Our physiotherapy clinics treat neck and lower back pain by stretching and moving the spine under computer control. We need a robotic spinal decompression table for them, about 120 a year.

1. Patients weigh up to 150 kg. With the table closed, straight and level they may sit down anywhere on the trunk and leg surface, to its edge, and be raised. It must bear 250 kg lying at rest.
2. The main surface goes down to 780 mm or lower and up to 1000 mm or higher, and is at least 550 mm wide.
3. Pull: up to 589 N on the legs over at least 180 mm, and up to 147 N on the neck over at least 110 mm, at any tilt.
4. Legs: 15° down, 5° up, 12° of side bend and 12° of rotation each way. Chest: 12° of side bend each way. Neck: 25° up, 15° down.
5. The head end carries a head and a hand leaning with 300 N. Nobody sits on it.
6. The patient can stop everything, and have the pull let off, even in a power cut.
7. Closed, it is at most 2.1 m long and passes an 800 mm door. Fully run out, it is at most 2.7 m long. It weighs at most 180 kg, and staff wheel it about.
8. It runs from a 230 V socket through an IEC C14 inlet and draws about 150 W.
9. Our touchscreen console stands beside it and plugs in by a six-pin GX16 connector (24 V, RS-485, stop chain). The patient's corded switch has a four-pin GX16.
10. IEC 60601-1 applies, including finger and toe gaps. Therapists stand close, and surfaces are wiped between patients.
11. It is a middle-priced product. The maker welds frames and upholsters by hand, and the volume pays for no moulds or press tools.

---

**A patient on the far edge**

1. The case that sizes the leg section is 150 kg (1472 N) on the foot edge of the leg pad, 757 mm from the lifting column. That is 1472 × 0.757 = 1114 N m. The table's own imbalance adds an estimated 120 N m.
2. The base is 1120 × 460 mm. It is narrower than the 610 mm pads, so therapists' toes fit beside it. With the castors turned inward, the wheels touch 516 mm along and 181 mm across from the middle. On the pad's side edge the patient tips with 1472 × 0.124 = 183 N m, and the 150 kg table holds with 1472 × 0.181 = 266 N m.

**Getting low on one column**

3. A scissor lift with 700 mm arms starting at 12° needs 2943 / tan 12° = 14 kN to raise 300 kg, and its arms shear past each other. A column pushes straight up, so a 4000 N unit is enough.
4. The travel is 407 mm. A two-stage column with about 100 mm of overlap would be over 500 mm long when closed and would leave the surface near 870 mm. Three stages close to 346 mm on a plate slung under the base, and the surface reaches 711 mm. The column is rated for 1470 N m.
5. The wide tube is uppermost. A rim on it lifts a loose collar and bellows, so only the collar's weight can come down on a toe.

**Four movements in one leg section**

6. Flexion comes first, on a 20 mm cross pin through the welded centre housing. The patient on the foot edge asks 1472 × 0.665 = 979 N m, and the leg section adds an estimated 235 N m. On a 100 mm lever that is 12 kN. The lever is therefore 167 mm, with a 10 kN worm actuator. At 20° down the lever shrinks to 134 mm and the need rises to about 9.1 kN.
7. The actuator stands beside the column, because the swing beam fills the middle. It therefore twists the yoke. A closed 45 × 45 × 5 tube in S355 takes 1,220,000 / (2 × 40² × 5) = 76 N/mm² in shear.
8. The side bends are set by hand, once per patient. Two more motors would add cost and load on the supply. The brief speaks of computer control, so the clinics are to be asked whether setting by hand will do. Each joint has an upright 20 mm pin in composite bushes 159 mm apart. The foot-edge load puts 1472 × 505 / 159 = 4.7 kN on each lumbar bush, about 20 N/mm². An M10 screw squeezes a slotted sector at 120 mm radius, and the slot's ends are the 15° stops.
9. Rotation uses a cradle on a 25 mm shaft in two UCP205 blocks. A 4 kN actuator on a 141.5 mm lever gives 566 N m. A patient exactly on the pad's edge asks 1472 × 0.305 = 449 N m. A seated person's weight lies further in, and asks about 370 N m.
10. The leg slide runs on two size 15 profile rails, 210 mm apart. A patient on the foot corner puts 1472 × 383/213 × 410/210 = 5.2 kN on one carriage. That is too much for a 16 mm ball bush but under half of the carriage's 11.4 kN.
11. The ankle rest is set by hand in 25 mm steps. Two sprung 6 mm pins carry the pull at 589 / (2 × 28) = 10.5 N/mm².

**A headrest that is no seat**

12. The neck hinge hangs on the chest frame, so the head follows the chest's side bend. A 4 kN actuator gives at least 325 N m. A 300 N hand on the extended end, 547 mm out, asks 164 N m, and head and frame add an estimated 95 N m.
13. The head deck slides on two size 15 profile rails as well, 250 mm apart on a bed of two welded tubes. A 300 N hand on the outer corner of the extended end puts 300 × 330/77 × (0.5 + 196/250) = 1.7 kN on one carriage. A 16 mm ball bush is usually rated for about 1.2 kN at rest, the carriage for 11.4 kN.

**Pulling, and letting go**

14. The leg drive gives 750 N for 589 N of pull plus about 120 N uphill at 10°. The neck drive gives 300 N for 147 N plus about 96 N at 30°. A load cell sits in line with each. Light and heavy patients would shift the force trips by an estimated 30 N at the neck and 55 N at the legs, so the trips are zeroed with each patient at rest at the set tilt, before the pull.
15. Column (4.3 A) and flexion (4.5 A) together would take 211 W at 24 V. The board never runs both, and a 24 V, 6.5 A supply is enough for either alone. The four small drives take 5.3 A together. With flexion that would be 9.8 A, and the board cuts the motors at 5.8 A, so the controller must keep the sum below that.
16. All drives lock themselves, so cutting the power stops them but keeps the pull on. A 12 V battery feeds the two traction drives while the patient's switch or the table's release button is held.

**Fingers, toes and wiping**

17. Moving frames are laid out to stay about 25 mm apart or to pass too close for a finger, and sheets cover the drives of both slides. The leg pad starts 104 mm past the pelvic pad: 20 mm nearer, it would come within 11 mm of it when the legs tilt up or rotate at full side bend. The actuator's hanger stays 50 mm above the deck at the lowest lift.
18. Each pad is 12 mm plywood, 63 or 70 mm foam and 1 mm leatherette that wipes clean. It is held from below by M6 screws in tee nuts.

**Making 120 a year without moulds**

- Frames: sawn tube and laser-cut plate, mostly S235, with S355 in the yoke's tube, arms and lever, the hanger with its outrigger, and most of the armrests' tubes. They are welded, then powder coated with bores and threads masked.
- Hinges: bores are reamed, and shim rings in 2 mm gaps take up the welding tolerance.
- Skirts, deck and covers: laser-cut sheet, folded where needed.
- Pins and shafts: turned. Column collar: routed from HDPE.
- Pads: boards and foam are routed, covers stretched and stapled.
- Bought: column, five actuators, load cells, rails, bearings, castors, supply, battery, stop box and signs.
- Cables: those to the legs leave the housing through a split gland, run down the flexion actuator and cross to a clip on the swing beam. Those to the head hang behind the skirts. Both have slack for full tilt and side bend together.

**Assembly and service**

1. Weld and coat the frames, then press in the bushes.
2. Fit castors, deck, column, bellows and collar to the base.
3. Bolt on the housing and fit the electrics.
4. Shim and pin the yoke, then fit its actuator, the swing beam, cradle, slide and leg frame.
5. Pin the chest frame and screw on its pad, then pin the head frame, with its slide drive already in it, and fit the tilt drive.
6. Add skirts and signs, lid, the other pads, straps, armrests and ankle rest.
7. Calibrate the load cells, then test stops, release and earth.

For service, the pelvic pad and the steel lid under it come off to reach the board, supply and battery. Every actuator comes out by two clipped pins.

**Check against the needs**

1. 150 kg seated, closed and level: missed at the castors, which are rated 120 kg each and may see about 233 kg (see below). The column holds, with about 1230 of 1470 N m, or about 1310 N m on a foot corner. Raising: met, 2.9 of 4 kN. 250 kg lying: (250 + 150) × 9.81 = 3.9 of 4 kN on the column; proof load to be tested.
2. Height and width: met, 711 to 1118 mm and 610 mm.
3. Pull: met by calculation on the neck, with 243 of 300 N over 127 mm. On the legs the travel is 203 mm, but the full pull isn't shown at 10° up, where the drive has only about 40 N to spare on an estimated weight. The slide is to be weighed and its friction tested, and a stronger drive fitted if they ask more.
4. Angles: met. Legs 20° down and 10° up, both side bends and rotation 15° each way, neck 30° up and 20° down.
5. Head end: met by calculation, even on a pad's outer corner. One carriage then takes 1.7 of 11.4 kN, and the tilt drive about 259 of 325 N m.
6. Stop and release: provided, to be tested.
7. Size and mass: met, 1.91 m closed, 2.39 m run out, 705 mm over the armrest knobs, 150 kg. Wheeling about: on four braked swivel castors, to be tested over thresholds.
8. Power: about 150 W, to be tested.
9. Connectors: met, GX16 with six pins for the console and four for the patient's switch.
10. IEC 60601-1: missed under the hanger, where a whole foot can be caught, and at the height for tilting down, which only software guards (see below). The rest is to be tested. Wiping: missed at the belt, head straps and hook-and-loop tapes, which are fabric and must give way to coated webbing and wipeable fasteners.
11. Cost: not costed. No moulds or press tools: met.

Weak spots, all still open:

- The ankle rest is no seat. Drawn out, 150 kg on its edge gives 1472 × 0.589 = 867 N m and tips the table. Nor may anyone sit on the leg pad's end with the slide run out, which would overload the column. Foot castors further out would not make the rest a seat: even with the slide in, the column would then take 1472 × 1.157 = 1703 N m against its rated 1470. A sign on each leg skirt bars sitting on the rest, and on the leg pad while its slide is out. The clinics have yet to say whether a sign is enough. If not, the table needs both a stronger column and foot castors further out.
- At 15° of rotation a patient on the low edge would ask about 510 N m of the drive's 495, so the patient must lie in the middle until a stronger actuator is fitted.
- The controller tilts the legs down only from a height of 771 mm, so the room under them depends on software. End switches must guard the height. One has to sense it on the telescoping column and one has to sense the level leg section, and their places are to be worked out.
- A patient on the leg pad's foot corner can put 300 × (0.5 + 353/1032) × (0.5 + 153/362) = 233 kg on one castor, and on the pelvic pad's side edge still about 140 kg. Stronger castors are needed before a patient of 150 kg may sit on an edge. Each must carry 300 kg, the loaded table. To keep the 780 mm and the hold against tipping sideways, they may be at most 69 mm taller, less the thickness of the hanger's contact strip, and their wheels must touch no nearer the middle than 181 mm across. Such castors trail further, so their fixing and the base's corners have to be worked out with them.
- The toe gap is no room for a whole foot. The hanger needs a contact strip underneath that lets the column only rise. The column must stand higher by the strip's thickness, to keep 50 mm under it. The strip has to reach under the actuator's fork and motor too, and its shape and its lead to the board are to be worked out.

**Open points**

Not yet in the model that follows, and all needed before its release:

- castors and their stance across
- end switches, contact strip and column height
- rotation actuator, and the limit on the drives' joint current
- wipeable belt, straps and fasteners

The clinics' answers on the hand-set side bends and on the sign are needed before release too.

design.py (build123d, millimetres) builds the pieces and their assembly, and ends with product, the parts list, where each made piece names the folder of its shop programs. Its other words: bodies: what moves as one, the first standing still; joins: how the copies of a body hold; joints: a tree, each at 0 in the pose drawn; flexible: thin and springy; stops: copies that meet at the end of a range; loops: pins that close a linkage; couples: gears, screws, belts and cables; followers: pushed along until they touch; cables: drawn only; order: each copy with the way it comes from, and how far; show: about six seconds of the product at work; slings: cloth or cord fast to two bodies; carries: the load of its use; yearly: how many are made in a year; spec: the ratings, loads, sizes and flows of such a product; drives: what moves each axis; tools: tool points with their payload; unit: two parts of one bought reducer or screw. Part 1 of 4:

FILE: design.py
"""Robotic spinal decompression table: X from head to foot, Y across, Z up, origin on the floor under the middle of the base."""
import math
from functools import cache

from build123d import *


# ---------------------------------------------------------------- axes
TOP, HEAD_TOP = 771, 779  # height of the pads, and of the head pads, as drawn
LOWEST, HIGHEST = 711, 1118
COLUMN_X = -52
FLEX_X, FLEX_Z, FLEX_RANGE = 40, 635, (-10, 20)  # lumbar flexion, positive down
LEG_BEND_X, CHEST_BEND_X, BEND = 200, -215, 15  # side bends
ROLL = 15
LEG_STROKE, HEAD_STROKE, ANKLE_TRAVEL, ARM_RISE = 203, 127, 150, 120
NECK_X, NECK_Z, NECK_RANGE = -530, 650, (-20, 30)  # cervical flexion, positive up

# ---------------------------------------------------------------- upholstery
WIDTH = 610
BOARD_T, FOAM_T, THIN_FOAM_T, SKIN = 12, 70, 63, 1
SEAT = TOP - SKIN - FOAM_T - BOARD_T  # where the pads lie on their frames
HEAD_SEAT = HEAD_TOP - SKIN - THIN_FOAM_T - BOARD_T
EDGE_R, UNDER_R = 12, 4  # upper edge of the foam, lower edge of the board
TURN_UNDER = 16  # the cover is stapled into a rebate under the board
WELT_R, WELT_OUT, WELT_IN = 3, 1, 4  # the piped seam between panel and border: radius, how proud, how far from the round edge
PAD_R = 22
HEAD_PAD, HEAD_PAD_X, HEAD_PAD_Y = (364, 174), -767, 109
CHEST_L, CHEST_X, CHEST_TAPER, CHEST_KINK = 216, -382, 50, 170
SEAM_X, SEAM_R, SEAM_OUT = -415, 2, 0.6  # the upright seams in the chest pad's border
CHEST_SEAMS = [(SEAM_X - CHEST_X, s * (WIDTH / 2 - SKIN - SEAM_R + SEAM_OUT)) for s in (-1, 1)]
PELVIC_L, PELVIC_X, PELVIC_R = 266, -12, (55, 85)
LEG_L, LEG_X, LEG_TAPER, LEG_KINK = 480, 465, 24, 200  # its head end stays 25 from the pelvic pad and the yoke, even tilted up or rotated at full side bend
ANKLE_PAD, ANKLE_X = (188, 590), 861
ARM_PAD, ARM_PAD_X, ARM_SEAT = (215, 105), -585, 479
WEDGE_L, WEDGE_W, WEDGE_H, WEDGE_CREST, WEDGE_TOE, WEDGE_R, WEDGE_CORNER, WEDGE_EDGE = 276, 204, 131, 102, 29, 240, 16, 6
WEDGE_AT = [(262, -178), (304, 140)]  # back face and middle of each loose wedge
HEAD_STRAP_X, HEAD_STRAP_W, HEAD_LAP, WEBBING_T = -765, 50, 170, 2  # each flap reaches so far past the middle
BELT_X, BELT_W, BELT_T, BELT_END, BELT_LAP, WEBBING_W = -38, 104, 3, 236, 280, 50
TAIL, WEBBING_END, TAB_END = (0, 280), 280, 272  # the tab that pulls the belt open; where the webbing and the buckle's tab end
TAPE_W, LOOP_T, HOOK_T, LONG_HOOK, SHORT_HOOK = 50, 1, 1.5, 250, 100  # hook tape at each free end, loop tape all along where it may land
CLOSED_T = LOOP_T + HOOK_T
BINDING_W = 8  # the bound edges of belt, straps and cuffs
BUCKLE_Z, BUCKLE_H, BUCKLE_WIRE = 714, 40, 4  # its bars lie so far apart
BELT_Y = WIDTH / 2 + WELT_OUT + BELT_T  # the belt's outer face
BUCKLE_Y = BELT_Y + WEBBING_T + LOOP_T + BUCKLE_WIRE / 2
ANKLE_STRAP_Y, ANKLE_STRAP_W, ANKLE_STRAP_T, ANKLE_STRAP_ENDS = 145, 65, 3, (636, 910)
CUFF_X, CUFF, CUFF_T, CUFF_LAP = 664, (62, 176, 26), 4, 105
# M6 tee nuts, from the middle of each board
TEE_DRILL = 8
HEAD_NUTS = [(x, y) for x in (-115, 115) for y in (-45, 45)]
CHEST_NUTS = [(x, y) for x in (-78, 72) for y in (-150, 150)]
PELVIC_NUTS = [(x, y) for x in (-98, 42) for y in (-195, 195)]
BELT_NUTS = [(BELT_X - PELVIC_X + x, y) for x in (-28, 28) for y in (-258, 258)]
LEG_NUTS = [(x, y) for x in (-197, 124) for y in (-190, 190)]
ANKLE_NUTS = [(x, y) for x in (-61, 9) for y in (-247, 247)]
STRAP_NUTS = [(65, s * ANKLE_STRAP_Y + y) for s in (-1, 1) for y in (-16, 16)]
ARM_NUTS = [(-65, 0), (65, 0)]

# ---------------------------------------------------------------- steel
PLATE, SKIRT_T, BEND_R = 8, 2, 2
CLEAR = {3: 3.4, 4: 4.5, 5: 5.5, 6: 6.6, 8: 9, 10: 11, 12: 13.5}  # clearance holes, ISO 273
PIN_D, PIN_PLAY, PIN_THREAD, PIN_THREAD_L = 20, 0.05, 8, 22  # hinge pins
BUSH_OD, BUSH_L, BUSH_FLANGE, BUSH_T = 23, 11.5, 30, 1.5  # flanged composite bush, ISO 3547
END_PLAY, SLOT_PLAY = 0.5, 0.6  # a spigot is so much shorter than its hole; round a plate or tube that is welded into a slot
HINGE_GAP, SHIM = 2, (20, 28, 1.9)  # DIN 988 rings, stacked to suit, take up the welded forks' tolerance beside the bushes and under one washer of each pin
RIVET_NUT, RIVET_LIP = {5: (7, 12.5, 5.5), 6: (9, 14.5, 6.5)}, 0.5  # hole, length and thread length of blind rivet nuts, and their flush lip
DRIVER_HOLE = 12  # lets a pad's screw through to a tube's upper wall
EYE_D, EYE_R = 10.2, 12.5  # lugs for the actuators' 10 mm clevis pins
SUNK_HOLE, SUNK_HEAD = 4.6, 8.96  # ISO 10642 M4
LEAD_IN = 0.8

# base
BASE_L, BASE_W, BASE_TOP, RAIL_Y = 1120, 460, 151, 144
BASE_TUBE, END_RAIL_TUBE, CAP_T, CASTOR_PLATE = (40, 60, 3), (40, 70, 3), 3, (36, 12)
CASTOR_H, CASTOR_D, CASTOR_W, CASTOR_TRAIL, CASTOR_STEM = 69, 50, 28, 24, 12
CASTOR_TURNS = (-80, 25, 25, 15)
CORNER_X, CORNER_Y, END_RAIL_Z = (BASE_L - END_RAIL_TUBE[0]) / 2, 205, BASE_TOP - END_RAIL_TUBE[1] / 2
CORNERS = [(sx * CORNER_X, sy * CORNER_Y) for sx in (-1, 1) for sy in (-1, 1)]
RAIL_Z, BASE_UNDER = BASE_TOP - BASE_TUBE[1] / 2, BASE_TOP - BASE_TUBE[1]
CROSS_PITCH, FOOT_PLATE = 300, (320, 288)  # cross members and column plate
DECK, DECK_T = (1114, 320), 2
DECK_SCREWS_X = (-505, -385, -210, 132, 305, 492)
COLLAR, COLLAR_GAP, COLLAR_SCREWS, COLLAR_PILOT = (260, 230, 12), 1, (200, 194), 3.3
BELLOWS, PLEATS, PLEAT_DEPTH, CLOTH_T, FLANGE_T = (272, 254, 18), 11, 23, 0.4, 1.5  # folded flat under the collar
COLUMN_RIM, RIM_H, RIM_GAP = 4, 16, 2  # the rim on the wide tube's lower edge picks the collar up and draws the bellows out, so that the edge is never bare
BELLOWS_Z, BELLOWS_OPEN = BASE_TOP + DECK_T, 380

# column: three stages, wide tube up
COLUMN, COLUMN_STEP, STAGE_L, COLUMN_TOP = (216, 170), 9, 330, 497
COLUMN_TOP_HOLES, COLUMN_FOOT_HOLES, COLUMN_SOCKET = (170, 116), (150, 104), (84, 0)  # M8

# centre housing
HOUSING_X, HOUSING_Y, CHEEK_T, WALL_T = (-164, 56), 163, 6, 3
LID_T, LID_SCREWS = 1, (90, 350)  # an earthed steel lid shuts the roof's window under the pad
FLOOR_Z, ROOF_Z = COLUMN_TOP + PLATE, SEAT - LID_T - PLATE  # inside faces
HOUSING_MIDDLE = sum(HOUSING_X) / 2
LID_HEADS = [(HOUSING_MIDDLE - PELVIC_X + sx * LID_SCREWS[0] / 2, sy * LID_SCREWS[1] / 2) for sx in (-1, 1) for sy in (-1, 1)]  # holes in the pelvic board
INSIDE_Y, HOUSING_H = HOUSING_Y - CHEEK_T, ROOF_Z - FLOOR_Z
ROOF_Y, ROOF_WINDOW, LUG_R, EAR_R = 215, (170, 300), 28, 26
LOCK_R, LOCK_D, SECTOR_RIM, SECTOR_Y = 120, 10, 22, 45  # side-bend locks
LOCK_LEVER, LOCK_HUB, LOCK_HEAD, LOCK_SPACER = (320, 20), 36, (16, 6.4), (10.5, 20, 20)  # their levers reach to the far edge of the pads; ISO 4017 M10
LOCK_SKEW, LOCK_TURNS, LOCK_FREE = 15, (-30, 0), 30  # the hexagon lies askew, so that a lever fits every 30; where each stands when tight, and the swing that frees it
OUTRIGGER_TUBE, HANGER_TUBE, HANGER_X, HANGER_Y = (50, 40, 5), (40, 40, 4), 150, -95
VENT, VENT_PITCH, VENTS, VENT_Z = (5, 36), 14, 9, 536
ENTRY, ENTRY_CUT, ENTRY_SCREWS, ENTRY_PITCH = (56, 34, 17), (32, 24), 44, 11  # split glands; the foot wall has its own inside, out of the yoke's way; the plugs pass their cut-outs
FOOT_GLAND, HEAD_GLAND = (-139, 534), (-112, 615)  # y, z
GLAND_THREAD, GLAND_HOLE, GLAND_FLATS, GLAND_H, GLAND_STUB, STOP_LEAD_D = 20, 20.2, 25, 27, 8, 7  # cable gland M20 x 1.5
PANEL_X, PANEL_Z, PANEL, PANEL_WINDOW, PANEL_SCREWS = -70, 620, (184, 102), (150, 68), (166, 84)  # on the far side
INLET_X, SOCKET_X, SOCKET_PITCH = -52, 54, 32  # from the panel's middle
INLET_CUT, SOCKET_HOLE = (27.5, 47.5), 16.2  # IEC 60320 C14, GX16
STOP_X, STOP_Y, STOP_Z, STOP_PITCH = -64, 250, 596, 44  # the mushroom stands out past the pad's far edge, with the release button under it
STOP_BOX, STOP_WALL, STOP_BASE, STOP_FIX = (68, 112, 53), 2.5, 27, (20, 49)
BRACKET_T, BRACKET_HEEL, BRACKET_SCREWS = 4, 170, [(-22, 194), (22, 194)]  # the stop's bracket
SUPPLY, SUPPLY_HOLES, SUPPLY_AT = (159, 97, 30), (117, 77), (12, 610)  # on the head wall, where a driver reaches its screws
BATTERY, BATTERY_HOLES, BATTERY_AT = (80, 58, 34), 60, (108, 590)  # on the foot wall
PCB, PCB_T, PCB_AT, PCB_LIFT = (150, 190), 1.6, (-54, 30), 20
PCB_HOLES = [(x, y) for x in (-69, 69) for y in (-76, 0, 76)]
PLUGS = {"lift": (62, 24, 90), "flexion": (44, -82, 0), "roll": (14, -82, 0), "leg": (-14, -82, 0), "neck": (-43, -82, 0), "head": (-62, -30, -90), "head cell": (-62, 16, -90), "leg cell": (-62, 42, -90),
         "supply": (-54, 84, 0), "stop": (14, 84, 0), "patient": (30, 84, 180), "console": (49, 84, 180), "battery": (64, 60, 90)}  # on the board: x, y, turn
EARTH_AT, PANEL_STUD, TOOTHED_T, RING_T = [(-80, 138), (-30, 138)], (25, -24), 0.6, 0.8  # earth screws in the floor and the panel, on spots masked from the coat

# lumbar flexion yoke and swing beam
YOKE_TUBE, POST_TUBE, WELD_LAND = (45, 45, 5), (30, 60, 3), 5
YOKE_Y = HOUSING_Y + BUSH_T + HINGE_GAP + PLATE / 2  # middle of the yoke's arms, outside the cheeks
POST_X, POST_END, SECTOR_Z = 155, 500, 468  # SECTOR_Z: the sector's upper face
YOKE_X, YOKE_Z, YOKE_ARM_R = POST_X - (POST_TUBE[0] + YOKE_TUBE[0]) / 2, 626, 18  # at the ends of its swing the tube stays 25 from pad, wall and outrigger
WEB_FOOT = (154, 196)  # two webs carry the sector ahead of the post, so that it stays a finger gap from the column at full flexion
LEVER_Y, LEVER_BELLY = -149.5, (150, 610, 30)  # x, z and radius of the lever's lower edge
BOSS, BOSS_L = 40, HOUSING_H - 2 * BUSH_T - HINGE_GAP
BEAM_TUBE, BEAM_END, GUSSET = (40, 50, 4), 595, (46, 105)
BEAM_Z = SECTOR_Z + PLATE + BEAM_TUBE[1] / 2
BEAM_TOP = BEAM_Z + BEAM_TUBE[1] / 2
FRAME_TUBE = (30, 30, 3)
FLEX_FOOT, FLEX_HEAD = (207, LEVER_Y, 276), (207, LEVER_Y, 595)  # pins of the white actuator
HANGER_UNDER = FLEX_FOOT[2] - EYE_R  # 50 over the deck at the lowest lift: the toe gap of IEC 60601-1

# axial rotation
PILLOW_X, PILLOW_H, PILLOW_FOOT, PILLOW_BOLTS, PILLOW_HUB = (320, 570), 36.5, (38, 140, 15), 105, 34.5  # UCP205
ROLL_Z = BEAM_TOP + PLATE + PILLOW_H
SHAFT_D, SHAFT_PLAY, GRUB_X, GRUB_ANGLES = 25, 0.04, 14.8, (-60, 60)
CRADLE_X, CRADLE_END = (284, 608), 772  # middles of its rear and middle plates, and its tubes' ends
ROLL_FOOT, ROLL_HEAD, ROLL_LUG_W = (480, 201, 429), (480, -88, 429), 36
P_CLIP_X, P_CLIP, P_CLIP_SCREW = 385, (18, 12, 1.4), 17  # it holds the cables under the swing beam: bundle, width, thickness

# leg slide
FRAME_Z = SEAT - FRAME_TUBE[1] / 2
FRAME_UNDER = SEAT - FRAME_TUBE[1]
HAT_W, HAT_BRIM, HAT_H, HAT_T = 80, 136, 32, 3
GUIDE, GUIDE_X, GUIDE_Y, GUIDE_PITCH, GUIDE_HOLES, GUIDE_SINK = (480, 15, 15), 530, 105, 60, 8, 5.3  # profile rail, size 15 (ISO 12090)
RUNNER, RUNNER_HOLES, RUNNERS_X = (61.4, 34, 28), (26, 26), (322, 535)  # its blocks: length, width, height over the rail's seat
HAT_UNDER = SEAT - HAT_H
CRADLE_TOP = HAT_UNDER - RUNNER[2]
CRADLE_TUBE_Z = CRADLE_TOP - FRAME_TUBE[1] / 2
COVER_T, COVER_Y, COVER_SCREWS_Y = 1.5, 82, 60
COVER_Z = HAT_UNDER - 5 - COVER_T  # the carriages pass over the cover too close for a finger
SLEEVE_TUBE, BAR_TUBE, SIDE_RAIL_Y, SIDE_RAIL_X = (30, 30, 2), (25, 25, 2), 247, (250, 770)
FRAME_Y = SIDE_RAIL_Y - SLEEVE_TUBE[0] / 2
END_TUBE, END_TUBE_X, PULL_Z, NOTCH = (40, 20, 3), 719, 625, 23  # the end tube passes 25 over the rails
CELL, CELL_THREAD, ROD_END_OUT = (52, 50, 20), 10, 32  # S-type load cell; from its face to the rod end's ball
LEG_CELL_X = CRADLE_X[0] + PLATE / 2
PULL_FOOT, PULL_HEAD = (LEG_CELL_X + CELL[0] + ROD_END_OUT, 0, PULL_Z), (END_TUBE_X, 0, PULL_Z)
STRIP_X, STRIP_H, STRIP_T, LEG_SKIRT_SCREWS = (330, 745), 22, 8, (345, 520, 680)
# leg skirt, ankle rest and handle
LEG_SKIRT_Y = SIDE_RAIL_Y + SLEEVE_TUBE[0] / 2 + STRIP_T  # inside
LEG_SKIRT_X, LEG_SKIRT_CHIN, LEG_SKIRT_R, LEG_SKIRT_END = (314, 883), (328, 450), 105, (622, 650)
SKIRT_TOP = SEAT - 2
SIGN, SIGN_AT = (110, 45, 0.5), (818, 643)  # against sitting, on both leg skirts beside the ankle rest: x, z
KNOB_X, KNOB_THREAD, KNOB_STUD, KNOB_D, KNOB_NECK, KNOB_L = 725, 8, 16, 52, 28, 46
ANKLE_BAR_X, ANKLE_PLATE_T = (480, 885), 2.5
ANKLE_STEP, ANKLE_FLOAT, ANKLE_STOP_X = 25, 10, 655  # between the index holes; the wide holes that let the bars line up with their sleeves; the stop screws
INDEX_THREAD, INDEX_STUB, INDEX_PIN, INDEX_TRAVEL, INDEX_HEX, INDEX_BARREL = 12, 11.5, 6, 6, (14, 7), 22  # the ankle rest's knobs are sprung index plungers, M12 x 1.5
HANDLE_TUBE, SOCKET_TUBE, SOCKET_H, HANDLE_TOP, HANDLE_L, HANDLE_CAP_T = (22, 22, 1.5), (28, 28, 2.5), 38, 939, 148, 1.5
HANDLE_X = END_TUBE_X + (END_TUBE[0] + SOCKET_TUBE[0]) / 2

# chest frame and armrests
CHEST_TUBES_X = (CHEST_X + CHEST_NUTS[0][0], CHEST_X + CHEST_NUTS[2][0])
CHEST_FRONT, CHEST_RAIL_Y, LOCK_ARM_L = CHEST_TUBES_X[0] - FRAME_TUBE[0] / 2, 183, 125
CHEST_SKIRT, CHEST_SKIRT_T, CHEST_SKIRT_X, CHEST_SKIRT_SCREWS = (150, 204), 3, -370, 100
ARM_TUBE, ARM_SLEEVE_H, POST_Y, BRACKET_Z, ARM_POST_X, ARM_END = (20, 20, 2), 80, 281, 412, -438, -677
POST_FOOT = 265  # the post is cut short, to stay 50 over the end rail at the lowest lift and full side bend
ARM_SLEEVE_Z = ARM_SEAT - ARM_TUBE[0] - ARM_SLEEVE_H / 2  # the bearer lies on the sleeve at its lowest
ARM_SLOT, ARM_STOP_D = 7, 4  # a screw in the sleeve runs in a slot in the post, and ends its rise
ARM_PLAY = (BAR_TUBE[0] - 2 * BAR_TUBE[2] - ARM_TUBE[0]) / 2  # the knob presses the post against the sleeve's inner wall
ARM_Y = POST_Y - ARM_PLAY

# head frame and slide
HEAD_CHEEK_Y, HEAD_CHEEK_Z, NECK_R = 106, (612, 655), 24
EAR_Y = HEAD_CHEEK_Y + PLATE + BUSH_T + HINGE_GAP
NECK_FOOT, NECK_HEAD = (-632, -HEAD_CHEEK_Y, 552), (-321, -HEAD_CHEEK_Y, 478)
HEAD_PLATES_X, HEAD_PLATE_Y, HEAD_PLATE_TOP = (-561, -853), (150, 181), 691
HEAD_COVER_Y, HEAD_COVER_SCREWS_Y = 56, 42  # a cover on both plates lies under the neck; the deck passes over it too close for a finger
HEAD_DECK_X, HEAD_DECK_Y, HEAD_DECK_T, HEAD_DECK_LIP, FACE_WINDOW = (-908, -591), 197, 4, 26, (130, 70)  # at home the deck stays over 25 from the rear plate
HEAD_GUIDE, HEAD_GUIDE_Y, HEAD_BLOCKS_X = (300, 5), 125, (-619, -696)  # the rails' length and holes; rails and blocks are of the leg slide's size
HEAD_BED_TOP = HEAD_SEAT - HEAD_DECK_T - RUNNER[2]
HEAD_PULL_Z, HEAD_CELL_X = 666, HEAD_PLATES_X[0] - PLATE / 2
HEAD_PULL_FOOT, HEAD_PULL_HEAD = (HEAD_CELL_X - CELL[0] - ROD_END_OUT, 0, HEAD_PULL_Z), (-892, 0, HEAD_PULL_Z)
HEAD_RAIL_TUBE, HEAD_RAIL_Y, HEAD_RAIL_Z, HEAD_SKIRT_SCREWS, STRAP_SCREW_Z = (20, 20, 3), 173, 646, (-810, -700, -590), 686
# head skirts, and the windows in the deck's lips
LIP_WINDOW_X, LIP_WINDOW_Y, LIP_WINDOW_Z = (-882, -826), 184, 688
HEAD_SKIRT_X, HEAD_SKIRT_Z, HEAD_SKIRT_CUT, HEAD_SKIRT_RAKE, HEAD_SKIRT_LIP = (-857, -505), 498, (142, 90), 18, 25
HEAD_SKIRT_TOP = HEAD_RAIL_Z + HEAD_RAIL_TUBE[1] / 2  # under its lip

# bought actuators: forks at both ends, 24 V
FORK, FORK_SLOT, FORK_DEEP, BALL_W = 28, 10.2, 19, 14
BIG_TUBE, BIG_ROD, BIG_CASE, BIG_FOOT, BIG_MOTOR = 40, 28, (60, 60, 64), 24, (70, 120, 46)  # the case begins so far over the pin; motor: across, reach, height over the pin
BIG_EARS, BIG_EAR, BIG_BOSS = (53, 79), (12, 40), (20, 5)  # screw ears on the case's back: heights, and across and length; the bearing boss in the motor's end
BIG_ENTRY = BIG_CASE[1] / 2 + 5  # the cable's nozzle, from the axis
BIG_DEAD, FLEXION_STROKE, ROLL_STROKE, NECK_STROKE = 174, 90, 75, 100  # closed, such an actuator is so much longer than its stroke
SMALL_TUBE, SMALL_ROD, SMALL_MOTOR, SMALL_CASE = 33, 20, (38, 60, 38), (24, 54)  # motor: across, length, offset
CLEVIS_L, CLIP_AT, CLIP = 33, FORK + 0.3, (8, 16, 1)  # E-clip DIN 6799: groove, outside, thickness
CABLE_D, CELL_LEAD_D, TIES_AT, TIE = 8, 4, (134, 189), (4.8, 1.3)  # the ties sit so far up the white actuator
LOOM = [(-102, CABLE_D), (-72, CABLE_D), (-42, CABLE_D), (-28, CELL_LEAD_D)]  # angle round its tube, and size: flexion, roll, leg, leg cell
LOOM_TIE_AT, LOOM_TIE_TURN, LOOM_TIE_DIP = (138, -166, 524), -25, 14  # a third tie gathers them where they hang free
HEAD_LEADS = (6, 6, CELL_LEAD_D)  # neck, head, head cell

UP, DOWN, NEAR, FAR, FOOTWARD, HEADWARD = (0, 0, 1), (0, 0, -1), (0, -1, 0), (0, 1, 0), (1, 0, 0), (-1, 0, 0)
LOW, HIGH = (Align.CENTER, Align.CENTER, Align.MIN), (Align.CENTER, Align.CENTER, Align.MAX)
SIDES = (-1, 1)  # near, far

# ---------------------------------------------------------------- sketches and places that many pieces share
def facing(x, y, z, way):
    """A place whose z axis points that way."""
    return Location(Plane((x, y, z), z_dir=way))


def tube(w, h, wall):
    """Section of a cold-formed steel tube."""
    with BuildSketch() as section:
        RectangleRounded(w, h, wall + 1)
        RectangleRounded(w - 2 * wall, h - 2 * wall, 1, mode=Mode.SUBTRACT)
    return section.sketch


def rounded(*corners):
    """An outline through corners (x, y) or (x, y, radius)."""
    with BuildSketch() as outline:
        Polygon(*[c[:2] for c in corners], align=None)
        for c in corners:
            if len(c) > 2 and c[2]:
                fillet(outline.vertices().sort_by_distance((c[0], c[1], 0))[0], c[2])
    return outline.sketch


def wrapped(*circles):
    """An outline stretched anticlockwise round circles (x, y, radius); a negative radius is a hollow."""
    spans = []
    for (x0, y0, r0), (x1, y1, r1) in zip(circles, circles[1:] + circles[:1]):
        out = math.atan2(y1 - y0, x1 - x0) - math.acos((r0 - r1) / math.hypot(x1 - x0, y1 - y0))
        normal = Vector(math.cos(out), math.sin(out))
        spans.append((Vector(x0, y0) + normal * r0, Vector(x1, y1) + normal * r1))
    with BuildSketch() as outline:
        with BuildLine():
            for (a, b), (c, _) in zip(spans, spans[1:] + spans[:1]):
                Line(a, b)
                if (c - b).length > 1e-6:
                    TangentArc(b, c, tangent=b - a)
        make_face()
    return outline.sketch


def folded(t, *path):
    """Section of a sheet or strap along a middle line with corners (x, y, inner radius)."""
    points = [Vector(*p[:2]) for p in path]
    ways = [(b - a).normalized() for a, b in zip(points, points[1:])]
    edges = {1: [], -1: []}
    for p, at, before, after in zip(path, points, ways[:1] + ways, ways + ways[-1:]):
        turn = 0 if before == after else math.copysign(1, before.cross(after).Z)
        left = Vector(0, 0, 1).cross(before + after) * (t / 2 / (1 + before.dot(after)))
        for s in edges:
            edges[s].append(((at + left * s).X, (at + left * s).Y, turn and p[2] + t * (s != turn)))
    return rounded(*edges[-1], *edges[1][::-1])


def hairpin(t, centre, radius, side):
    """The half turn of a strap under a bar (side -1) or over it (side 1)."""
    with BuildSketch() as turn:
        with Locations(centre):
            Circle(radius + t)
            Circle(radius, mode=Mode.SUBTRACT)
            Rectangle(4 * (radius + t), 2 * (radius + t), align=(Align.CENTER, Align.MAX if side > 0 else Align.MIN), mode=Mode.SUBTRACT)
    return turn.sketch


def both_sides(*half):
    """The corners of one half, then their mirror images about x = 0."""
    return [*half, *[(-c[0], *c[1:]) for c in reversed(half)]]


def rivet_seat(d, wall):
    """What CounterSinkHole needs for a rivet nut in one wall of a tube."""
    return RIVET_NUT[d][0] / 2, RIVET_NUT[d][0] / 2 + RIVET_LIP, 2 * wall, 90


def lock_slot(way):
    """The slot of a side-bend lock about the origin; its ends stop the lock screw."""
    play = (CLEAR[LOCK_D] - LOCK_D) / 2
    half = BEND - math.degrees(play / LOCK_R)
    with BuildSketch() as slot:
        SlotArc(CenterArc((0, 0), LOCK_R, (0 if way > 0 else 180) - half, 2 * half, mode=Mode.PRIVATE), CLEAR[LOCK_D])
    return slot.sketch


def sector(way, back):
    """The plate round that slot, reaching back behind the pin."""
    x, y = LOCK_R * math.cos(math.radians(BEND)), LOCK_R * math.sin(math.radians(BEND))
    rim = [(x, -y, SECTOR_RIM), (LOCK_R, 0, SECTOR_RIM), (x, y, SECTOR_RIM), (5 - back, SECTOR_Y - 5, 5), (5 - back, 5 - SECTOR_Y, 5)]
    return wrapped(*[(way * a, way * b, r) for a, b, r in rim])


def lug(width, dx, dz):
    """A lug whose root of that width is centred on the origin, with its eye at dx, dz."""
    root = [(width / 2, 0, 0), (-width / 2, 0, 0)]
    with BuildSketch() as outline:
        add(wrapped(*root, (dx, dz, EYE_R)))
        with Locations((dx, dz)):
            Circle(EYE_D / 2, mode=Mode.SUBTRACT)
    return outline.sketch


# ---------------------------------------------------------------- base
def make_long_rail():
    with BuildPart() as rail:
        extrude(Plane.YZ * tube(*BASE_TUBE), CORNER_X - BASE_TUBE[0] / 2, both=True)
        with Locations(*[(x, 0, BASE_TUBE[1] / 2) for x in DECK_SCREWS_X]):
            CounterSinkHole(*rivet_seat(6, BASE_TUBE[2]))
    return rail.part


def make_end_rail():
    with BuildPart() as rail:
        extrude(Plane.XZ * tube(*END_RAIL_TUBE), BASE_W / 2 - CAP_T, both=True)
        with Locations(*[(0, s * CORNER_Y, -END_RAIL_TUBE[1] / 2) for s in SIDES]):
            Hole(CLEAR[CASTOR_STEM] / 2, 2 * END_RAIL_TUBE[2])
    return rail.part


def make_cross_member():
    with BuildPart() as member:
        extrude(Plane.XZ * tube(*BASE_TUBE), RAIL_Y - BASE_TUBE[0] / 2, both=True)
    return member.part


def make_rail_cap():
    with BuildPart() as cap:
        with BuildSketch(Plane.XZ):
            RectangleRounded(*END_RAIL_TUBE[:2], END_RAIL_TUBE[2] + 1)
        extrude(amount=CAP_T / 2, both=True)
    return cap.part


def make_castor_plate():
    with BuildPart() as plate:
        with BuildSketch():
            RectangleRounded(CASTOR_PLATE[0], CASTOR_PLATE[0], 4)
        extrude(amount=CASTOR_PLATE[1])
        Hole(CASTOR_STEM / 2)  # M12
    return plate.part


def make_column_plate():
    with BuildPart() as plate:
        with BuildSketch():
            RectangleRounded(*FOOT_PLATE, 10)
            with GridLocations(*COLUMN_FOOT_HOLES, 2, 2):
                Circle(CLEAR[8] / 2, mode=Mode.SUBTRACT)
        extrude(amount=-PLATE)
    return plate.part


def round_column(gap):
    with BuildSketch() as outline:
        RectangleRounded(COLUMN[0] + 2 * gap, COLUMN[1] + 2 * gap, 4 + gap)
    return outline.sketch


def make_deck():
    with BuildPart() as deck:
        with BuildSketch():
            RectangleRounded(*DECK, 3)
            with Locations(*[(x, s * RAIL_Y) for x in DECK_SCREWS_X for s in SIDES]):
                Circle(CLEAR[6] / 2, mode=Mode.SUBTRACT)
            with Locations((COLUMN_X, 0)):
                add(round_column(COLUMN_RIM + RIM_GAP), mode=Mode.SUBTRACT)
        extrude(amount=DECK_T)
    return deck.part


def collar_outline():
    with BuildSketch() as outline:
        RectangleRounded(*COLLAR[:2], 6)
    return outline.sketch


def make_column_collar():
    """It floats on the wide tube: only its own weight comes down on what lies on the deck."""
    with BuildPart() as collar:
        extrude(collar_outline(), COLLAR[2])
        extrude(round_column(COLLAR_GAP), COLLAR[2], mode=Mode.SUBTRACT)
        with GridLocations(*COLLAR_SCREWS, 2, 2):
            Cylinder(COLLAR_PILOT / 2, COLLAR[2] - 2, align=LOW, mode=Mode.SUBTRACT)  # for 4.2 tapping screws
    return collar.part


# ---------------------------------------------------------------- centre housing; its floor, roof and lid have their origin on the column's axis
def make_housing_floor():
    x0, x1 = (x - COLUMN_X for x in HOUSING_X)
    pin = (CHEST_BEND_X - COLUMN_X, 0)
    with BuildPart() as floor:
        with BuildSketch():
            add(rounded((x0, -HOUSING_Y, 2), (x1, -HOUSING_Y, 2), (x1, HOUSING_Y, 2), (x0, HOUSING_Y, 2)))
            with Locations(pin):
                add(sector(-1, HOUSING_X[0] - CHEST_BEND_X + 10))
                add(lock_slot(-1), mode=Mode.SUBTRACT)
                Circle(PIN_D / 2, mode=Mode.SUBTRACT)
            with GridLocations(*COLUMN_TOP_HOLES, 2, 2):
                Circle(CLEAR[8] / 2, mode=Mode.SUBTRACT)
            with Locations(COLUMN_SOCKET):
                Circle(11, mode=Mode.SUBTRACT)
        extrude(amount=PLATE)
        with Locations(*[(PCB_AT[0] + x - COLUMN_X, PCB_AT[1] + y) for x, y in PCB_HOLES]):
            Hole(3 / 2)  # M3
        with Locations(*[(x - COLUMN_X, y) for x, y in EARTH_AT]):
            Hole(5 / 2)  # M5 earth points
    return floor.part


def roof_outline():
    """Roof and lid alike, with the holes for the pad's screws."""
    with BuildSketch() as outline:
        with Locations((HOUSING_MIDDLE - COLUMN_X, 0)):
            RectangleRounded(HOUSING_X[1] - HOUSING_X[0], 2 * ROOF_Y, 15)
        with Locations(*[(PELVIC_X + x - COLUMN_X, y) for x, y in PELVIC_NUTS]):
            Circle(CLEAR[6] / 2, mode=Mode.SUBTRACT)
    return outline.sketch


def make_housing_roof():
    x0, pin = HOUSING_X[0] - COLUMN_X, CHEST_BEND_X - COLUMN_X
    with BuildPart() as roof:
        with BuildSketch():
            add(roof_outline())
            add(wrapped((pin, 0, LUG_R), (x0, -2 * LUG_R, 0), (x0, 2 * LUG_R, 0)))
            with Locations((pin, 0)):
                Circle(PIN_D / 2, mode=Mode.SUBTRACT)
            with Locations((HOUSING_MIDDLE - COLUMN_X, 0)):
                RectangleRounded(*ROOF_WINDOW, 10, mode=Mode.SUBTRACT)
                with GridLocations(*LID_SCREWS, 2, 2):
                    Circle(3 / 2, mode=Mode.SUBTRACT)  # M3
            with GridLocations(*COLUMN_TOP_HOLES, 2, 2):
                Circle(9, mode=Mode.SUBTRACT)  # room for the driver
            with Locations(*[(STOP_X + x - COLUMN_X, y) for x, y in BRACKET_SCREWS]):
                Circle(5 / 2, mode=Mode.SUBTRACT)  # M5
        extrude(amount=PLATE)
    return roof.part


def make_housing_lid():
    with BuildPart() as lid:
        extrude(roof_outline(), LID_T)
        with Locations((HOUSING_MIDDLE - COLUMN_X, 0)), GridLocations(*LID_SCREWS, 2, 2):
            Hole(CLEAR[3] / 2)  # masked from the coat, so that the screws earth it
    return lid.part


def cheek_outline():
    """Side of the housing with its ear, about the flexion axis."""
    x0, x1 = (x - FLEX_X for x in HOUSING_X)
    z0, z1 = FLOOR_Z - FLEX_Z, ROOF_Z - FLEX_Z
    with BuildSketch() as outline:
        Polygon((x0, z0), (x1, z0), (x1, z1), (x0, z1), align=None)
        add(wrapped((0, 0, EAR_R), (x1, 1.5 * EAR_R, 0), (-EAR_R, 0, 0), (x1, -1.5 * EAR_R, 0)))
        Circle(BUSH_OD / 2, mode=Mode.SUBTRACT)
    return outline.sketch


def make_near_cheek():
    with BuildPart() as cheek:
        extrude(Plane.XZ * cheek_outline(), CHEEK_T / 2, both=True)
    return cheek.part


def make_far_cheek():
    with BuildPart() as cheek:
        with BuildSketch(Plane.XZ):
            add(cheek_outline())
            with Locations((PANEL_X - FLEX_X, PANEL_Z - FLEX_Z)):
                RectangleRounded(*PANEL_WINDOW, 6, mode=Mode.SUBTRACT)
                with GridLocations(*PANEL_SCREWS, 2, 2):
                    Circle(5 / 2, mode=Mode.SUBTRACT)  # M5
        extrude(amount=CHEEK_T / 2, both=True)
    return cheek.part


def wall_outline(gland, screw_hole):
    """An end wall, standing on the origin, with its vents and cable hole."""
    with BuildSketch() as outline:
        Rectangle(2 * INSIDE_Y, HOUSING_H, align=(Align.CENTER, Align.MIN))
        with Locations((INSIDE_Y / 2, VENT_Z - FLOOR_Z)), GridLocations(VENT_PITCH, 0, VENTS, 1):
            SlotOverall(VENT[1], VENT[0], rotation=90, mode=Mode.SUBTRACT)
        with Locations((gland[0], gland[1] - FLOOR_Z)):
            RectangleRounded(*ENTRY_CUT, 2, rotation=90, mode=Mode.SUBTRACT)
            with GridLocations(0, ENTRY_SCREWS, 1, 2):
                Circle(screw_hole / 2, mode=Mode.SUBTRACT)
    return outline.sketch


def make_head_wall():
    with BuildPart() as wall:
        with BuildSketch(Plane.YZ):
            add(wall_outline(HEAD_GLAND, 4))  # M4
            with Locations((SUPPLY_AT[0], SUPPLY_AT[1] - FLOOR_Z)), GridLocations(*SUPPLY_HOLES, 2, 2):
                Circle(CLEAR[3] / 2, mode=Mode.SUBTRACT)
        extrude(amount=WALL_T)
    return wall.part


def make_foot_wall():
    with BuildPart() as wall:
        with BuildSketch(Plane.YZ):
            add(wall_outline(FOOT_GLAND, CLEAR[4]))
            with Locations((HANGER_Y, 0)):
                Rectangle(OUTRIGGER_TUBE[0] + SLOT_PLAY, 2 * OUTRIGGER_TUBE[1], mode=Mode.SUBTRACT)
            with Locations((BATTERY_AT[0], BATTERY_AT[1] - FLOOR_Z)), GridLocations(BATTERY_HOLES, 0, 2, 1):
                Circle(CLEAR[3] / 2, mode=Mode.SUBTRACT)
        extrude(amount=-WALL_T)
    return wall.part


def make_outrigger():
    with BuildPart() as beam:
        extrude(Plane.YZ * tube(*OUTRIGGER_TUBE), HANGER_X + HANGER_TUBE[0] / 2 + 6 - HOUSING_X[0] - WALL_T)
    return beam.part


def make_hanger():
    with BuildPart() as hanger:
        extrude(tube(*HANGER_TUBE), HANGER_UNDER + HANGER_TUBE[1] - FLOOR_Z)
    return hanger.part


def make_hanger_foot():
    with BuildPart() as foot:
        extrude(Plane.XZ * tube(*HANGER_TUBE), LEVER_Y + PLATE / 2 - HANGER_Y - HANGER_TUBE[1] / 2)
    return foot.part


def make_hanger_lug():
    """Its origin lies level with the pin, and its lower edge with the foot's."""
    reach, half, top = FLEX_FOOT[0] - HANGER_X, HANGER_TUBE[0] / 2, HANGER_TUBE[1] - EYE_R
    with BuildPart() as plate:
        with BuildSketch(Plane.XZ):
            add(wrapped((reach, 0, EYE_R), (reach - 12, 38, -23), (half - 4, top, 4), (-half, top, 4), (-half, 4 - EYE_R, 4)))  # the hollow clears the fork
            with Locations((reach, 0)):
                Circle(EYE_D / 2, mode=Mode.SUBTRACT)
        extrude(amount=PLATE / 2, both=True)
    return plate.part


def make_socket_panel():
    with BuildPart() as panel:
        with BuildSketch(Plane.XZ):
            RectangleRounded(*PANEL, 5)
            with Locations(PANEL_STUD, *GridLocations(*PANEL_SCREWS, 2, 2).local_locations):
                Circle(CLEAR[5] / 2, mode=Mode.SUBTRACT)
            with Locations((INLET_X, 0)):
                RectangleRounded(*INLET_CUT, 1, mode=Mode.SUBTRACT)
            Circle(GLAND_HOLE / 2, mode=Mode.SUBTRACT)
            with Locations((SOCKET_X, 0)), GridLocations(0, SOCKET_PITCH, 1, 2):
                Circle(SOCKET_HOLE / 2, mode=Mode.SUBTRACT)
        extrude(amount=-SKIRT_T)
    return panel.part


def make_stop_bracket():
    """Its origin lies under the roof, in the table's middle plane."""
    y, z = STOP_Y - BRACKET_T / 2, STOP_Z - ROOF_Z
    with BuildPart() as bracket:
        extrude(Plane.YZ * folded(BRACKET_T, (BRACKET_HEEL, -BRACKET_T / 2), (y, -BRACKET_T / 2, BRACKET_T), (y, z - STOP_BOX[1] / 2)), STOP_BOX[0] / 2, both=True)
        with Locations(*BRACKET_SCREWS):
            Hole(CLEAR[5] / 2, 2 * BRACKET_T)
        with Locations(*[facing(-s * STOP_FIX[0], STOP_Y, z + s * STOP_FIX[1], FAR) for s in SIDES]):
            Hole(4 / 2, BRACKET_T)  # M4
    return bracket.part


def make_control_board():
    with BuildPart() as board:
        with BuildSketch():
            RectangleRounded(*PCB, 3)
            with Locations(*PCB_HOLES):
                Circle(3.2 / 2, mode=Mode.SUBTRACT)
        extrude(amount=PCB_T)
    return board.part


# ---------------------------------------------------------------- pins and shaft
def tapped_bar(d, length):
    """A round bar about its middle, along Z, with a lead-in and an M8 thread at each end."""
    with BuildPart() as bar:
        Cylinder(d / 2, length)
        chamfer(bar.edges().filter_by(GeomType.CIRCLE), LEAD_IN)
        with Locations((0, 0, length / 2), (0, 0, -length / 2)):
            Hole(PIN_THREAD / 2, PIN_THREAD_L)
    return bar.part


def make_flexion_pin():
    return tapped_bar(PIN_D - PIN_PLAY, 2 * YOKE_Y + PLATE + HINGE_GAP)


def make_bend_pin():
    return tapped_bar(PIN_D - PIN_PLAY, HOUSING_H + 2 * PLATE + HINGE_GAP)


def make_neck_pin():
    return tapped_bar(PIN_D - PIN_PLAY, 2 * EAR_Y + PLATE + HINGE_GAP)


def shouldered_bar(d, length, spigot_d):
    """A bar along Z from its shoulder, whose tapped spigot is drawn into a plate."""
    spigot = PLATE - END_PLAY
    with BuildPart() as bar:
        Cylinder(d / 2, length, align=LOW)
        Cylinder((spigot_d - PIN_PLAY) / 2, spigot, align=HIGH)
        chamfer([bar.edges().group_by(Axis.Z)[end][0] for end in (0, -1)], LEAD_IN)
        with Locations((0, 0, -spigot)):
            Hole(PIN_THREAD / 2, PIN_THREAD_L)
    return bar.part


def make_roll_shaft():
    return shouldered_bar(SHAFT_D - SHAFT_PLAY, CRADLE_X[1] - CRADLE_X[0] + 2, PIN_D)  # h9 in the UCP205 inserts


# ---------------------------------------------------------------- flexion yoke
def make_yoke_tube():
    with BuildPart() as cross:
        extrude(Plane.XZ * tube(*YOKE_TUBE), YOKE_Y - PLATE / 2, both=True)
    return cross.part


def make_yoke_plate():
    """An arm from the flexion axis to the tube's end, flush with the tube's top."""
    half, r = YOKE_TUBE[0] / 2, YOKE_TUBE[2] + 1
    front, z = YOKE_X + half + WELD_LAND - r - FLEX_X, YOKE_Z - FLEX_Z
    with BuildPart() as plate:
        with BuildSketch(Plane.XZ):
            add(wrapped((0, 0, YOKE_ARM_R), (front - YOKE_TUBE[0] + WELD_LAND, z - half + r - WELD_LAND / 2, r), (front, z - half + r - WELD_LAND / 2, r), (front, z + half - r, r)))
            Circle(PIN_D / 2, mode=Mode.SUBTRACT)
        extrude(amount=PLATE / 2, both=True)
    return plate.part


def tube_seat():
    """The yoke tube's place in the plates that are welded under it and to its front, about its middle."""
    with BuildSketch() as seat:
        with Locations((YOKE_TUBE[0] / 2, -YOKE_TUBE[1] / 2)):
            RectangleRounded(2 * YOKE_TUBE[0], 2 * YOKE_TUBE[1], YOKE_TUBE[2], align=(Align.MAX, Align.MIN))
    return seat.sketch


def make_yoke_lever():
    half = YOKE_TUBE[0] / 2
    eye, belly = [(x - YOKE_X, z - YOKE_Z, r) for x, z, r in ((*FLEX_HEAD[::2], EYE_R), LEVER_BELLY)]
    with BuildPart() as lever:
        with BuildSketch(Plane.XZ):
            add(wrapped(eye, (half + 2, half - 10, 4), (0, half - 6, 0), (10 - half, -half - 2, 4), belly))
            add(tube_seat(), mode=Mode.SUBTRACT)
            with Locations(eye[:2]):
                Circle(EYE_D / 2, mode=Mode.SUBTRACT)
        extrude(amount=PLATE / 2, both=True)
    return lever.part


def make_yoke_post():
    with BuildPart() as post:
        extrude(tube(*POST_TUBE), SECTOR_Z + HOUSING_H - POST_END)
    return post.part


def make_yoke_web():
    half, (back, front), low = YOKE_TUBE[0] / 2, (x - YOKE_X for x in WEB_FOOT), SECTOR_Z - YOKE_Z
    with BuildPart() as web:
        with BuildSketch(Plane.XZ):
            add(rounded((back, low), (front, low), (front, half, 20), (0, half), (4 - half, -half), (4 - half, -half - PLATE, 4), (half, -2 * YOKE_TUBE[1], 30), (half + WELD_LAND, POST_END - YOKE_Z, 30)))
            add(tube_seat(), mode=Mode.SUBTRACT)
        extrude(amount=PLATE / 2, both=True)
    return web.part


def make_yoke_sector():
    with BuildPart() as plate:
        with BuildSketch():
            add(sector(1, LEG_BEND_X - WEB_FOOT[0] + 2))
            add(lock_slot(1), mode=Mode.SUBTRACT)
            Circle(PIN_D / 2, mode=Mode.SUBTRACT)
        extrude(amount=-PLATE)
    return plate.part


def make_yoke_lug():
    back, half = POST_X - POST_TUBE[0] / 2 - LEG_BEND_X, POST_TUBE[1] / 2
    with BuildPart() as plate:
        with BuildSketch():
            add(wrapped((0, 0, half), (back, half, 0), (back, -half, 0)))
            Circle(PIN_D / 2, mode=Mode.SUBTRACT)
        extrude(amount=PLATE)
    return plate.part


# ---------------------------------------------------------------- side bends and swing beam
def make_bend_boss():
    with BuildPart() as boss:
        Box(BOSS, BOSS, BOSS_L)
        with Locations(facing(0, 0, BOSS_L / 2, UP), facing(0, 0, -BOSS_L / 2, DOWN)):
            CounterSinkHole(BUSH_OD / 2, BUSH_OD / 2 + LEAD_IN, BOSS_L, 90)
    return boss.part


def make_lock_pad():
    with BuildPart() as pad:
        with BuildSketch():
            RectangleRounded(BOSS + 4, BEAM_TUBE[0] - 8, 4)
        extrude(amount=PLATE)
        Hole(LOCK_D / 2)  # M10
    return pad.part


def lock_beam(length):
    """A beam from the face of a bend boss along X. Its wall and the lock pad welded under it are tapped as one, 12 deep."""
    with BuildPart() as beam:
        extrude(Plane.YZ * tube(*BEAM_TUBE), length)
        with Locations((LOCK_R - BOSS / 2, 0, -BEAM_TUBE[1] / 2)):
            Hole(LOCK_D / 2, 2 * BEAM_TUBE[2])  # M10
    return beam.part


def make_lock_lever():
    """It sits on the lock screw's head like a ring spanner, and a grub screw keeps it there."""
    length, width = LOCK_LEVER
    with BuildPart() as lever:
        with BuildSketch():
            with Locations(Rot(0, 0, LOCK_SKEW) * Pos((length - width / 2) / 2, 0)):
                SlotCenterToCenter(length - width / 2, width)
            RectangleRounded(LOCK_HUB, LOCK_HUB, 4)
            RegularPolygon(LOCK_HEAD[0] / 2 + 0.15, 6, major_radius=False, rotation=30, mode=Mode.SUBTRACT)
        extrude(amount=PLATE)
        with Locations(facing(-LOCK_HUB / 2, 0, PLATE / 2, HEADWARD)):
            Hole(4 / 2, LOCK_HUB / 2)  # M4
    return lever.part


def make_swing_beam():
    start = LEG_BEND_X + BOSS / 2
    with BuildPart() as beam:
        add(lock_beam(BEAM_END - start))
        with Locations((P_CLIP_X + P_CLIP_SCREW - start, 0, -BEAM_TUBE[1] / 2)):
            Hole(5 / 2, 2 * BEAM_TUBE[2])  # M5
    return beam.part


def make_gusset():
    with BuildPart() as gusset:
        with BuildSketch(Plane.XZ):
            add(rounded((0, 0), (GUSSET[0], 0), (GUSSET[0], 10, 5), (10, GUSSET[1], 5), (0, GUSSET[1])))
        extrude(amount=PLATE / 2, both=True)
    return gusset.part


def make_bearing_seat():
    with BuildPart() as seat:
        with BuildSketch():
            RectangleRounded(PILLOW_FOOT[0] + 2, PILLOW_FOOT[1], 8)
            with GridLocations(0, PILLOW_BOLTS, 1, 2):
                Circle(CLEAR[10] / 2, mode=Mode.SUBTRACT)  # for a UCP205
        extrude(amount=PLATE)
    return seat.part


def make_roll_arm():
    with BuildPart() as arm:
        extrude(Plane.XZ * tube(*BEAM_TUBE), BEAM_TUBE[0] / 2 - ROLL_FOOT[1] - ROLL_LUG_W / 2 - 4)
    return arm.part


def make_roll_lug():
    with BuildPart() as plate:
        extrude(Plane.YZ * lug(ROLL_LUG_W, 0, ROLL_FOOT[2] - BEAM_Z + BEAM_TUBE[1] / 2), PLATE / 2, both=True)
    return plate.part

# ---------------------------------------------------------------- cradle; its plates have their origin on the rotation axis
def make_cradle_rear_plate():
    """Its lower corners are cut back to pass the white actuator."""
    y, top, cover = GUIDE_Y + FRAME_TUBE[0] / 2 + 4, CRADLE_TOP - ROLL_Z, COVER_Z - ROLL_Z
    with BuildPart() as plate:
        with BuildSketch(Plane.YZ):
            add(rounded(*both_sides((24, -24, 20), (GUIDE_Y - 3, top - FRAME_TUBE[1] - 4, 6), (y, top - 8, 6), (y, top, 3), (COVER_Y, top, 3), (COVER_Y, cover, 2))))
            Circle(PIN_D / 2, mode=Mode.SUBTRACT)
            with Locations((0, PULL_Z - ROLL_Z)):
                Circle(CLEAR[CELL_THREAD] / 2, mode=Mode.SUBTRACT)
        extrude(amount=PLATE / 2, both=True)
        with Locations((0, 0, cover)), GridLocations(0, 2 * COVER_SCREWS_Y, 1, 2):
            Hole(4 / 2, 12)  # M4
    return plate.part


def make_cradle_middle_plate():
    y, z, cover = GUIDE_Y - FRAME_TUBE[0] / 2, CRADLE_TUBE_Z - ROLL_Z, COVER_Z - ROLL_Z
    with BuildPart() as plate:
        with BuildSketch(Plane.YZ):
            add(rounded(*both_sides((22, -26, 20), (y, z - 12), (y, z + 12), (COVER_Y, z + 12, 3), (COVER_Y, cover, 2), (NOTCH, cover, 2), (NOTCH, PULL_Z - NOTCH - ROLL_Z, 15))))
            Circle(SHAFT_D / 2, mode=Mode.SUBTRACT)
        extrude(amount=PLATE / 2, both=True)
        with Locations((0, 0, cover)), GridLocations(0, 2 * COVER_SCREWS_Y, 1, 2):
            Hole(4 / 2, 12)  # M4
    return plate.part


def make_slide_cover():
    """It lies between the rails, over the load cell and the drive that the traction stroke would bare."""
    span = CRADLE_X[1] - CRADLE_X[0]
    with BuildPart() as cover:
        with BuildSketch():
            RectangleRounded(span + 12, 2 * COVER_Y, 4)
            with GridLocations(span, 2 * COVER_SCREWS_Y, 2, 2):
                Circle(CLEAR[4] / 2, mode=Mode.SUBTRACT)
        extrude(amount=COVER_T)
    return cover.part


def make_cradle_tube():
    """Its top is kept free of welds and coat: the rail lies on it."""
    with BuildPart() as side:
        extrude(Plane.YZ * tube(*FRAME_TUBE), CRADLE_END - LEG_CELL_X)
        with Locations((GUIDE_X - LEG_CELL_X, 0, FRAME_TUBE[1] / 2)), GridLocations(GUIDE_PITCH, 0, GUIDE_HOLES, 1):
            Hole(4 / 2, 2 * FRAME_TUBE[2])  # M4
    return side.part


def make_roll_lever():
    """A bulkhead under both tubes, with an arm that reaches round the swing beam."""
    eye, y, z = (ROLL_HEAD[1], ROLL_HEAD[2] - ROLL_Z), GUIDE_Y - FRAME_TUBE[0] / 2, CRADLE_TUBE_Z - FRAME_TUBE[1] / 2 - ROLL_Z
    out = y + FRAME_TUBE[0] - 3
    with BuildPart() as lever:
        with BuildSketch(Plane.YZ):
            add(wrapped((*eye, EYE_R), (-36, -56, -26), (15, 0, 30), (out - 5, z - 7, 5), (out, z, 0), (-out, z, 0), (20 - out, -50, 20)))
            for s in SIDES:
                add(rounded(*[(s * a, *rest) for a, *rest in ((y - 22, z), (y, z), (y, z + 26), (y - 14, z + 26, 4))[::s]]))
            Circle(SHAFT_D / 2 + 2, mode=Mode.SUBTRACT)
            with Locations(eye):
                Circle(EYE_D / 2, mode=Mode.SUBTRACT)
        extrude(amount=PLATE / 2, both=True)
    return lever.part


# ---------------------------------------------------------------- leg frame, skirt, ankle rest and handle
def make_carriage():
    """A top-hat channel across the frame: the rails' blocks hang under its web, the pad lies on its brims."""
    high, brim = HAT_H - HAT_T / 2, RUNNERS_X[0] - LEG_X - LEG_NUTS[0][0]
    with BuildPart() as hat:
        extrude(Plane.XZ * folded(HAT_T, *both_sides((HAT_BRIM / 2, high), (HAT_W / 2, high, HAT_T), (HAT_W / 2, HAT_T / 2, HAT_T))), FRAME_Y, both=True)
        with GridLocations(0, 2 * GUIDE_Y, 1, 2), GridLocations(*RUNNER_HOLES, 2, 2):
            Hole(5 / 2, 2 * HAT_T)  # wide for M4: the far blocks are tightened last, while the frame is run along
        with Locations((-brim, 0, high)), GridLocations(0, 2 * LEG_NUTS[1][1], 1, 2):
            Hole(CLEAR[6] / 2, HAT_T)
    return hat.part


def make_side_rail():
    """Drawn tube with a smooth bore, EN 10305-5."""
    with BuildPart() as rail:
        extrude(Plane.YZ * tube(*SLEEVE_TUBE), SIDE_RAIL_X[1] - SIDE_RAIL_X[0])
        with Locations(facing(KNOB_X - SIDE_RAIL_X[0], -SLEEVE_TUBE[0] / 2, 0, NEAR)):
            Hole(CLEAR[INDEX_THREAD] / 2, 2 * SLEEVE_TUBE[2])
        with Locations(facing(ANKLE_STOP_X - SIDE_RAIL_X[0], SLEEVE_TUBE[0] / 2, 0, FAR)):
            Hole(CLEAR[KNOB_THREAD] / 2, 2 * SLEEVE_TUBE[2])
    return rail.part


def make_skirt_strip():
    with BuildPart() as strip:
        with BuildSketch(Plane.XZ):
            RectangleRounded(STRIP_X[1] - STRIP_X[0], STRIP_H, 3, align=(Align.MIN, Align.CENTER))
            with Locations(*[(x - STRIP_X[0], 0) for x in LEG_SKIRT_SCREWS]):
                Circle(5 / 2, mode=Mode.SUBTRACT)  # M5
            with Locations((KNOB_X - STRIP_X[0], 0)):
                Circle(INDEX_THREAD / 2, mode=Mode.SUBTRACT)  # M12 x 1.5
        extrude(amount=STRIP_T / 2, both=True)
    return strip.part


def make_end_tube():
    with BuildPart() as cross:
        extrude(Plane.XZ * tube(*END_TUBE), FRAME_Y, both=True)
    return cross.part


def make_pull_lug():
    with BuildPart() as plate:
        extrude(Plane.XZ * lug(2 * EYE_R + 1, 0, PULL_Z - SEAT + END_TUBE[1]), PLATE / 2, both=True)
    return plate.part


def make_handle_socket():
    with BuildPart() as socket:
        extrude(tube(*SOCKET_TUBE), SOCKET_H / 2, both=True)
        with Locations(facing(SOCKET_TUBE[0] / 2, 0, 0, FOOTWARD)):
            Hole(CLEAR[KNOB_THREAD] / 2, 2 * SOCKET_TUBE[2])
    return socket.part


def make_handle_post():
    with BuildPart() as post:
        extrude(tube(*HANDLE_TUBE), HANDLE_TOP - HANDLE_TUBE[1] - SEAT + SOCKET_H)
        with Locations(facing(HANDLE_TUBE[0] / 2, 0, SOCKET_H / 2, FOOTWARD)):
            Hole(CLEAR[KNOB_THREAD] / 2, 2 * HANDLE_TUBE[2])
    return post.part


def make_handle_bar():
    with BuildPart() as bar:
        extrude(Plane.XZ * tube(*HANDLE_TUBE), HANDLE_L / 2 - HANDLE_CAP_T, both=True)
    return bar.part


def make_handle_cap():
    with BuildPart() as cap:
        with BuildSketch(Plane.XZ):
            RectangleRounded(*HANDLE_TUBE[:2], HANDLE_TUBE[2] + 1)
        extrude(amount=HANDLE_CAP_T / 2, both=True)
    return cap.part


def make_leg_skirt():
    """Its origin lies over its foot end, at the frame's top."""
    x0, top, low = LEG_SKIRT_X[0] - LEG_SKIRT_X[1], SKIRT_TOP - SEAT, LEG_SKIRT_END[0] - SEAT
    chin = (LEG_SKIRT_CHIN[0] - LEG_SKIRT_X[1], LEG_SKIRT_CHIN[1] - SEAT, LEG_SKIRT_R)
    with BuildPart() as skirt:
        with BuildSketch(Plane.XZ):
            add(rounded((x0, top, 3), chin, (0, low), (0, top, 5)))
            with Locations(*[(x - LEG_SKIRT_X[1], FRAME_Z - SEAT) for x in LEG_SKIRT_SCREWS]):
                Circle(CLEAR[5] / 2, mode=Mode.SUBTRACT)
            with Locations((KNOB_X - LEG_SKIRT_X[1], FRAME_Z - SEAT)):
                Circle(CLEAR[INDEX_THREAD] / 2, mode=Mode.SUBTRACT)
        extrude(amount=SKIRT_T / 2, both=True)
    return skirt.part


def make_leg_skirt_end():
    with BuildPart() as strip:
        Box(SKIRT_T, 2 * LEG_SKIRT_Y, LEG_SKIRT_END[1] - LEG_SKIRT_END[0], align=LOW)
    return strip.part


def ankle_slot():
    """In the bar's inner wall, seen from the table's middle; its rear end meets the stop screw."""
    with BuildSketch() as slot:
        with Locations((ANKLE_STOP_X - ANKLE_TRAVEL - KNOB_THREAD / 2 - ANKLE_BAR_X[0], 0)):
            RectangleRounded(ANKLE_TRAVEL + KNOB_THREAD + 2, CLEAR[KNOB_THREAD] + 1, KNOB_THREAD / 2, align=(Align.MIN, Align.CENTER))
    return Plane.XZ.offset(-BAR_TUBE[0] / 2) * slot.sketch


def make_ankle_bar():
    with BuildPart() as bar:
        extrude(Plane.YZ * tube(*BAR_TUBE), ANKLE_BAR_X[1] - ANKLE_BAR_X[0])
        with Locations(*[facing(KNOB_X - ANKLE_BAR_X[0] - out, -BAR_TUBE[0] / 2, 0, NEAR) for out in range(0, ANKLE_TRAVEL + 1, ANKLE_STEP)]):
            Hole(CLEAR[INDEX_PIN] / 2, 2 * BAR_TUBE[2])
        with Locations(*[(ANKLE_X + x - ANKLE_BAR_X[0], 0) for x, _ in ANKLE_NUTS[::2]]):
            Hole(ANKLE_FLOAT / 2)
        extrude(ankle_slot(), BAR_TUBE[2], mode=Mode.SUBTRACT)
    return bar.part


def make_ankle_plate():
    x0, x1, y = SIDE_RAIL_X[1] - ANKLE_X, ANKLE_BAR_X[1] - ANKLE_X, SIDE_RAIL_Y + SLEEVE_TUBE[0] / 2
    with BuildPart() as plate:
        with BuildSketch():
            add(rounded((x0, -y, 3), (x1, -y, 3), (x1, y, 3), (x0, y, 3)))
            with Locations(((x0 + x1) / 2, 0)):
                RectangleRounded(x1 - x0 - 70, 300, 15, mode=Mode.SUBTRACT)
            with Locations(*ANKLE_NUTS):
                Circle(CLEAR[6] / 2, mode=Mode.SUBTRACT)
        extrude(amount=-ANKLE_PLATE_T)
    return plate.part


# ---------------------------------------------------------------- chest frame and armrests
def make_lock_arm():
    return lock_beam(LOCK_ARM_L)


def make_chest_beam():
    with BuildPart() as beam:
        extrude(Plane.YZ * tube(*BEAM_TUBE), CHEST_FRONT - CHEST_BEND_X + BOSS / 2)
    return beam.part
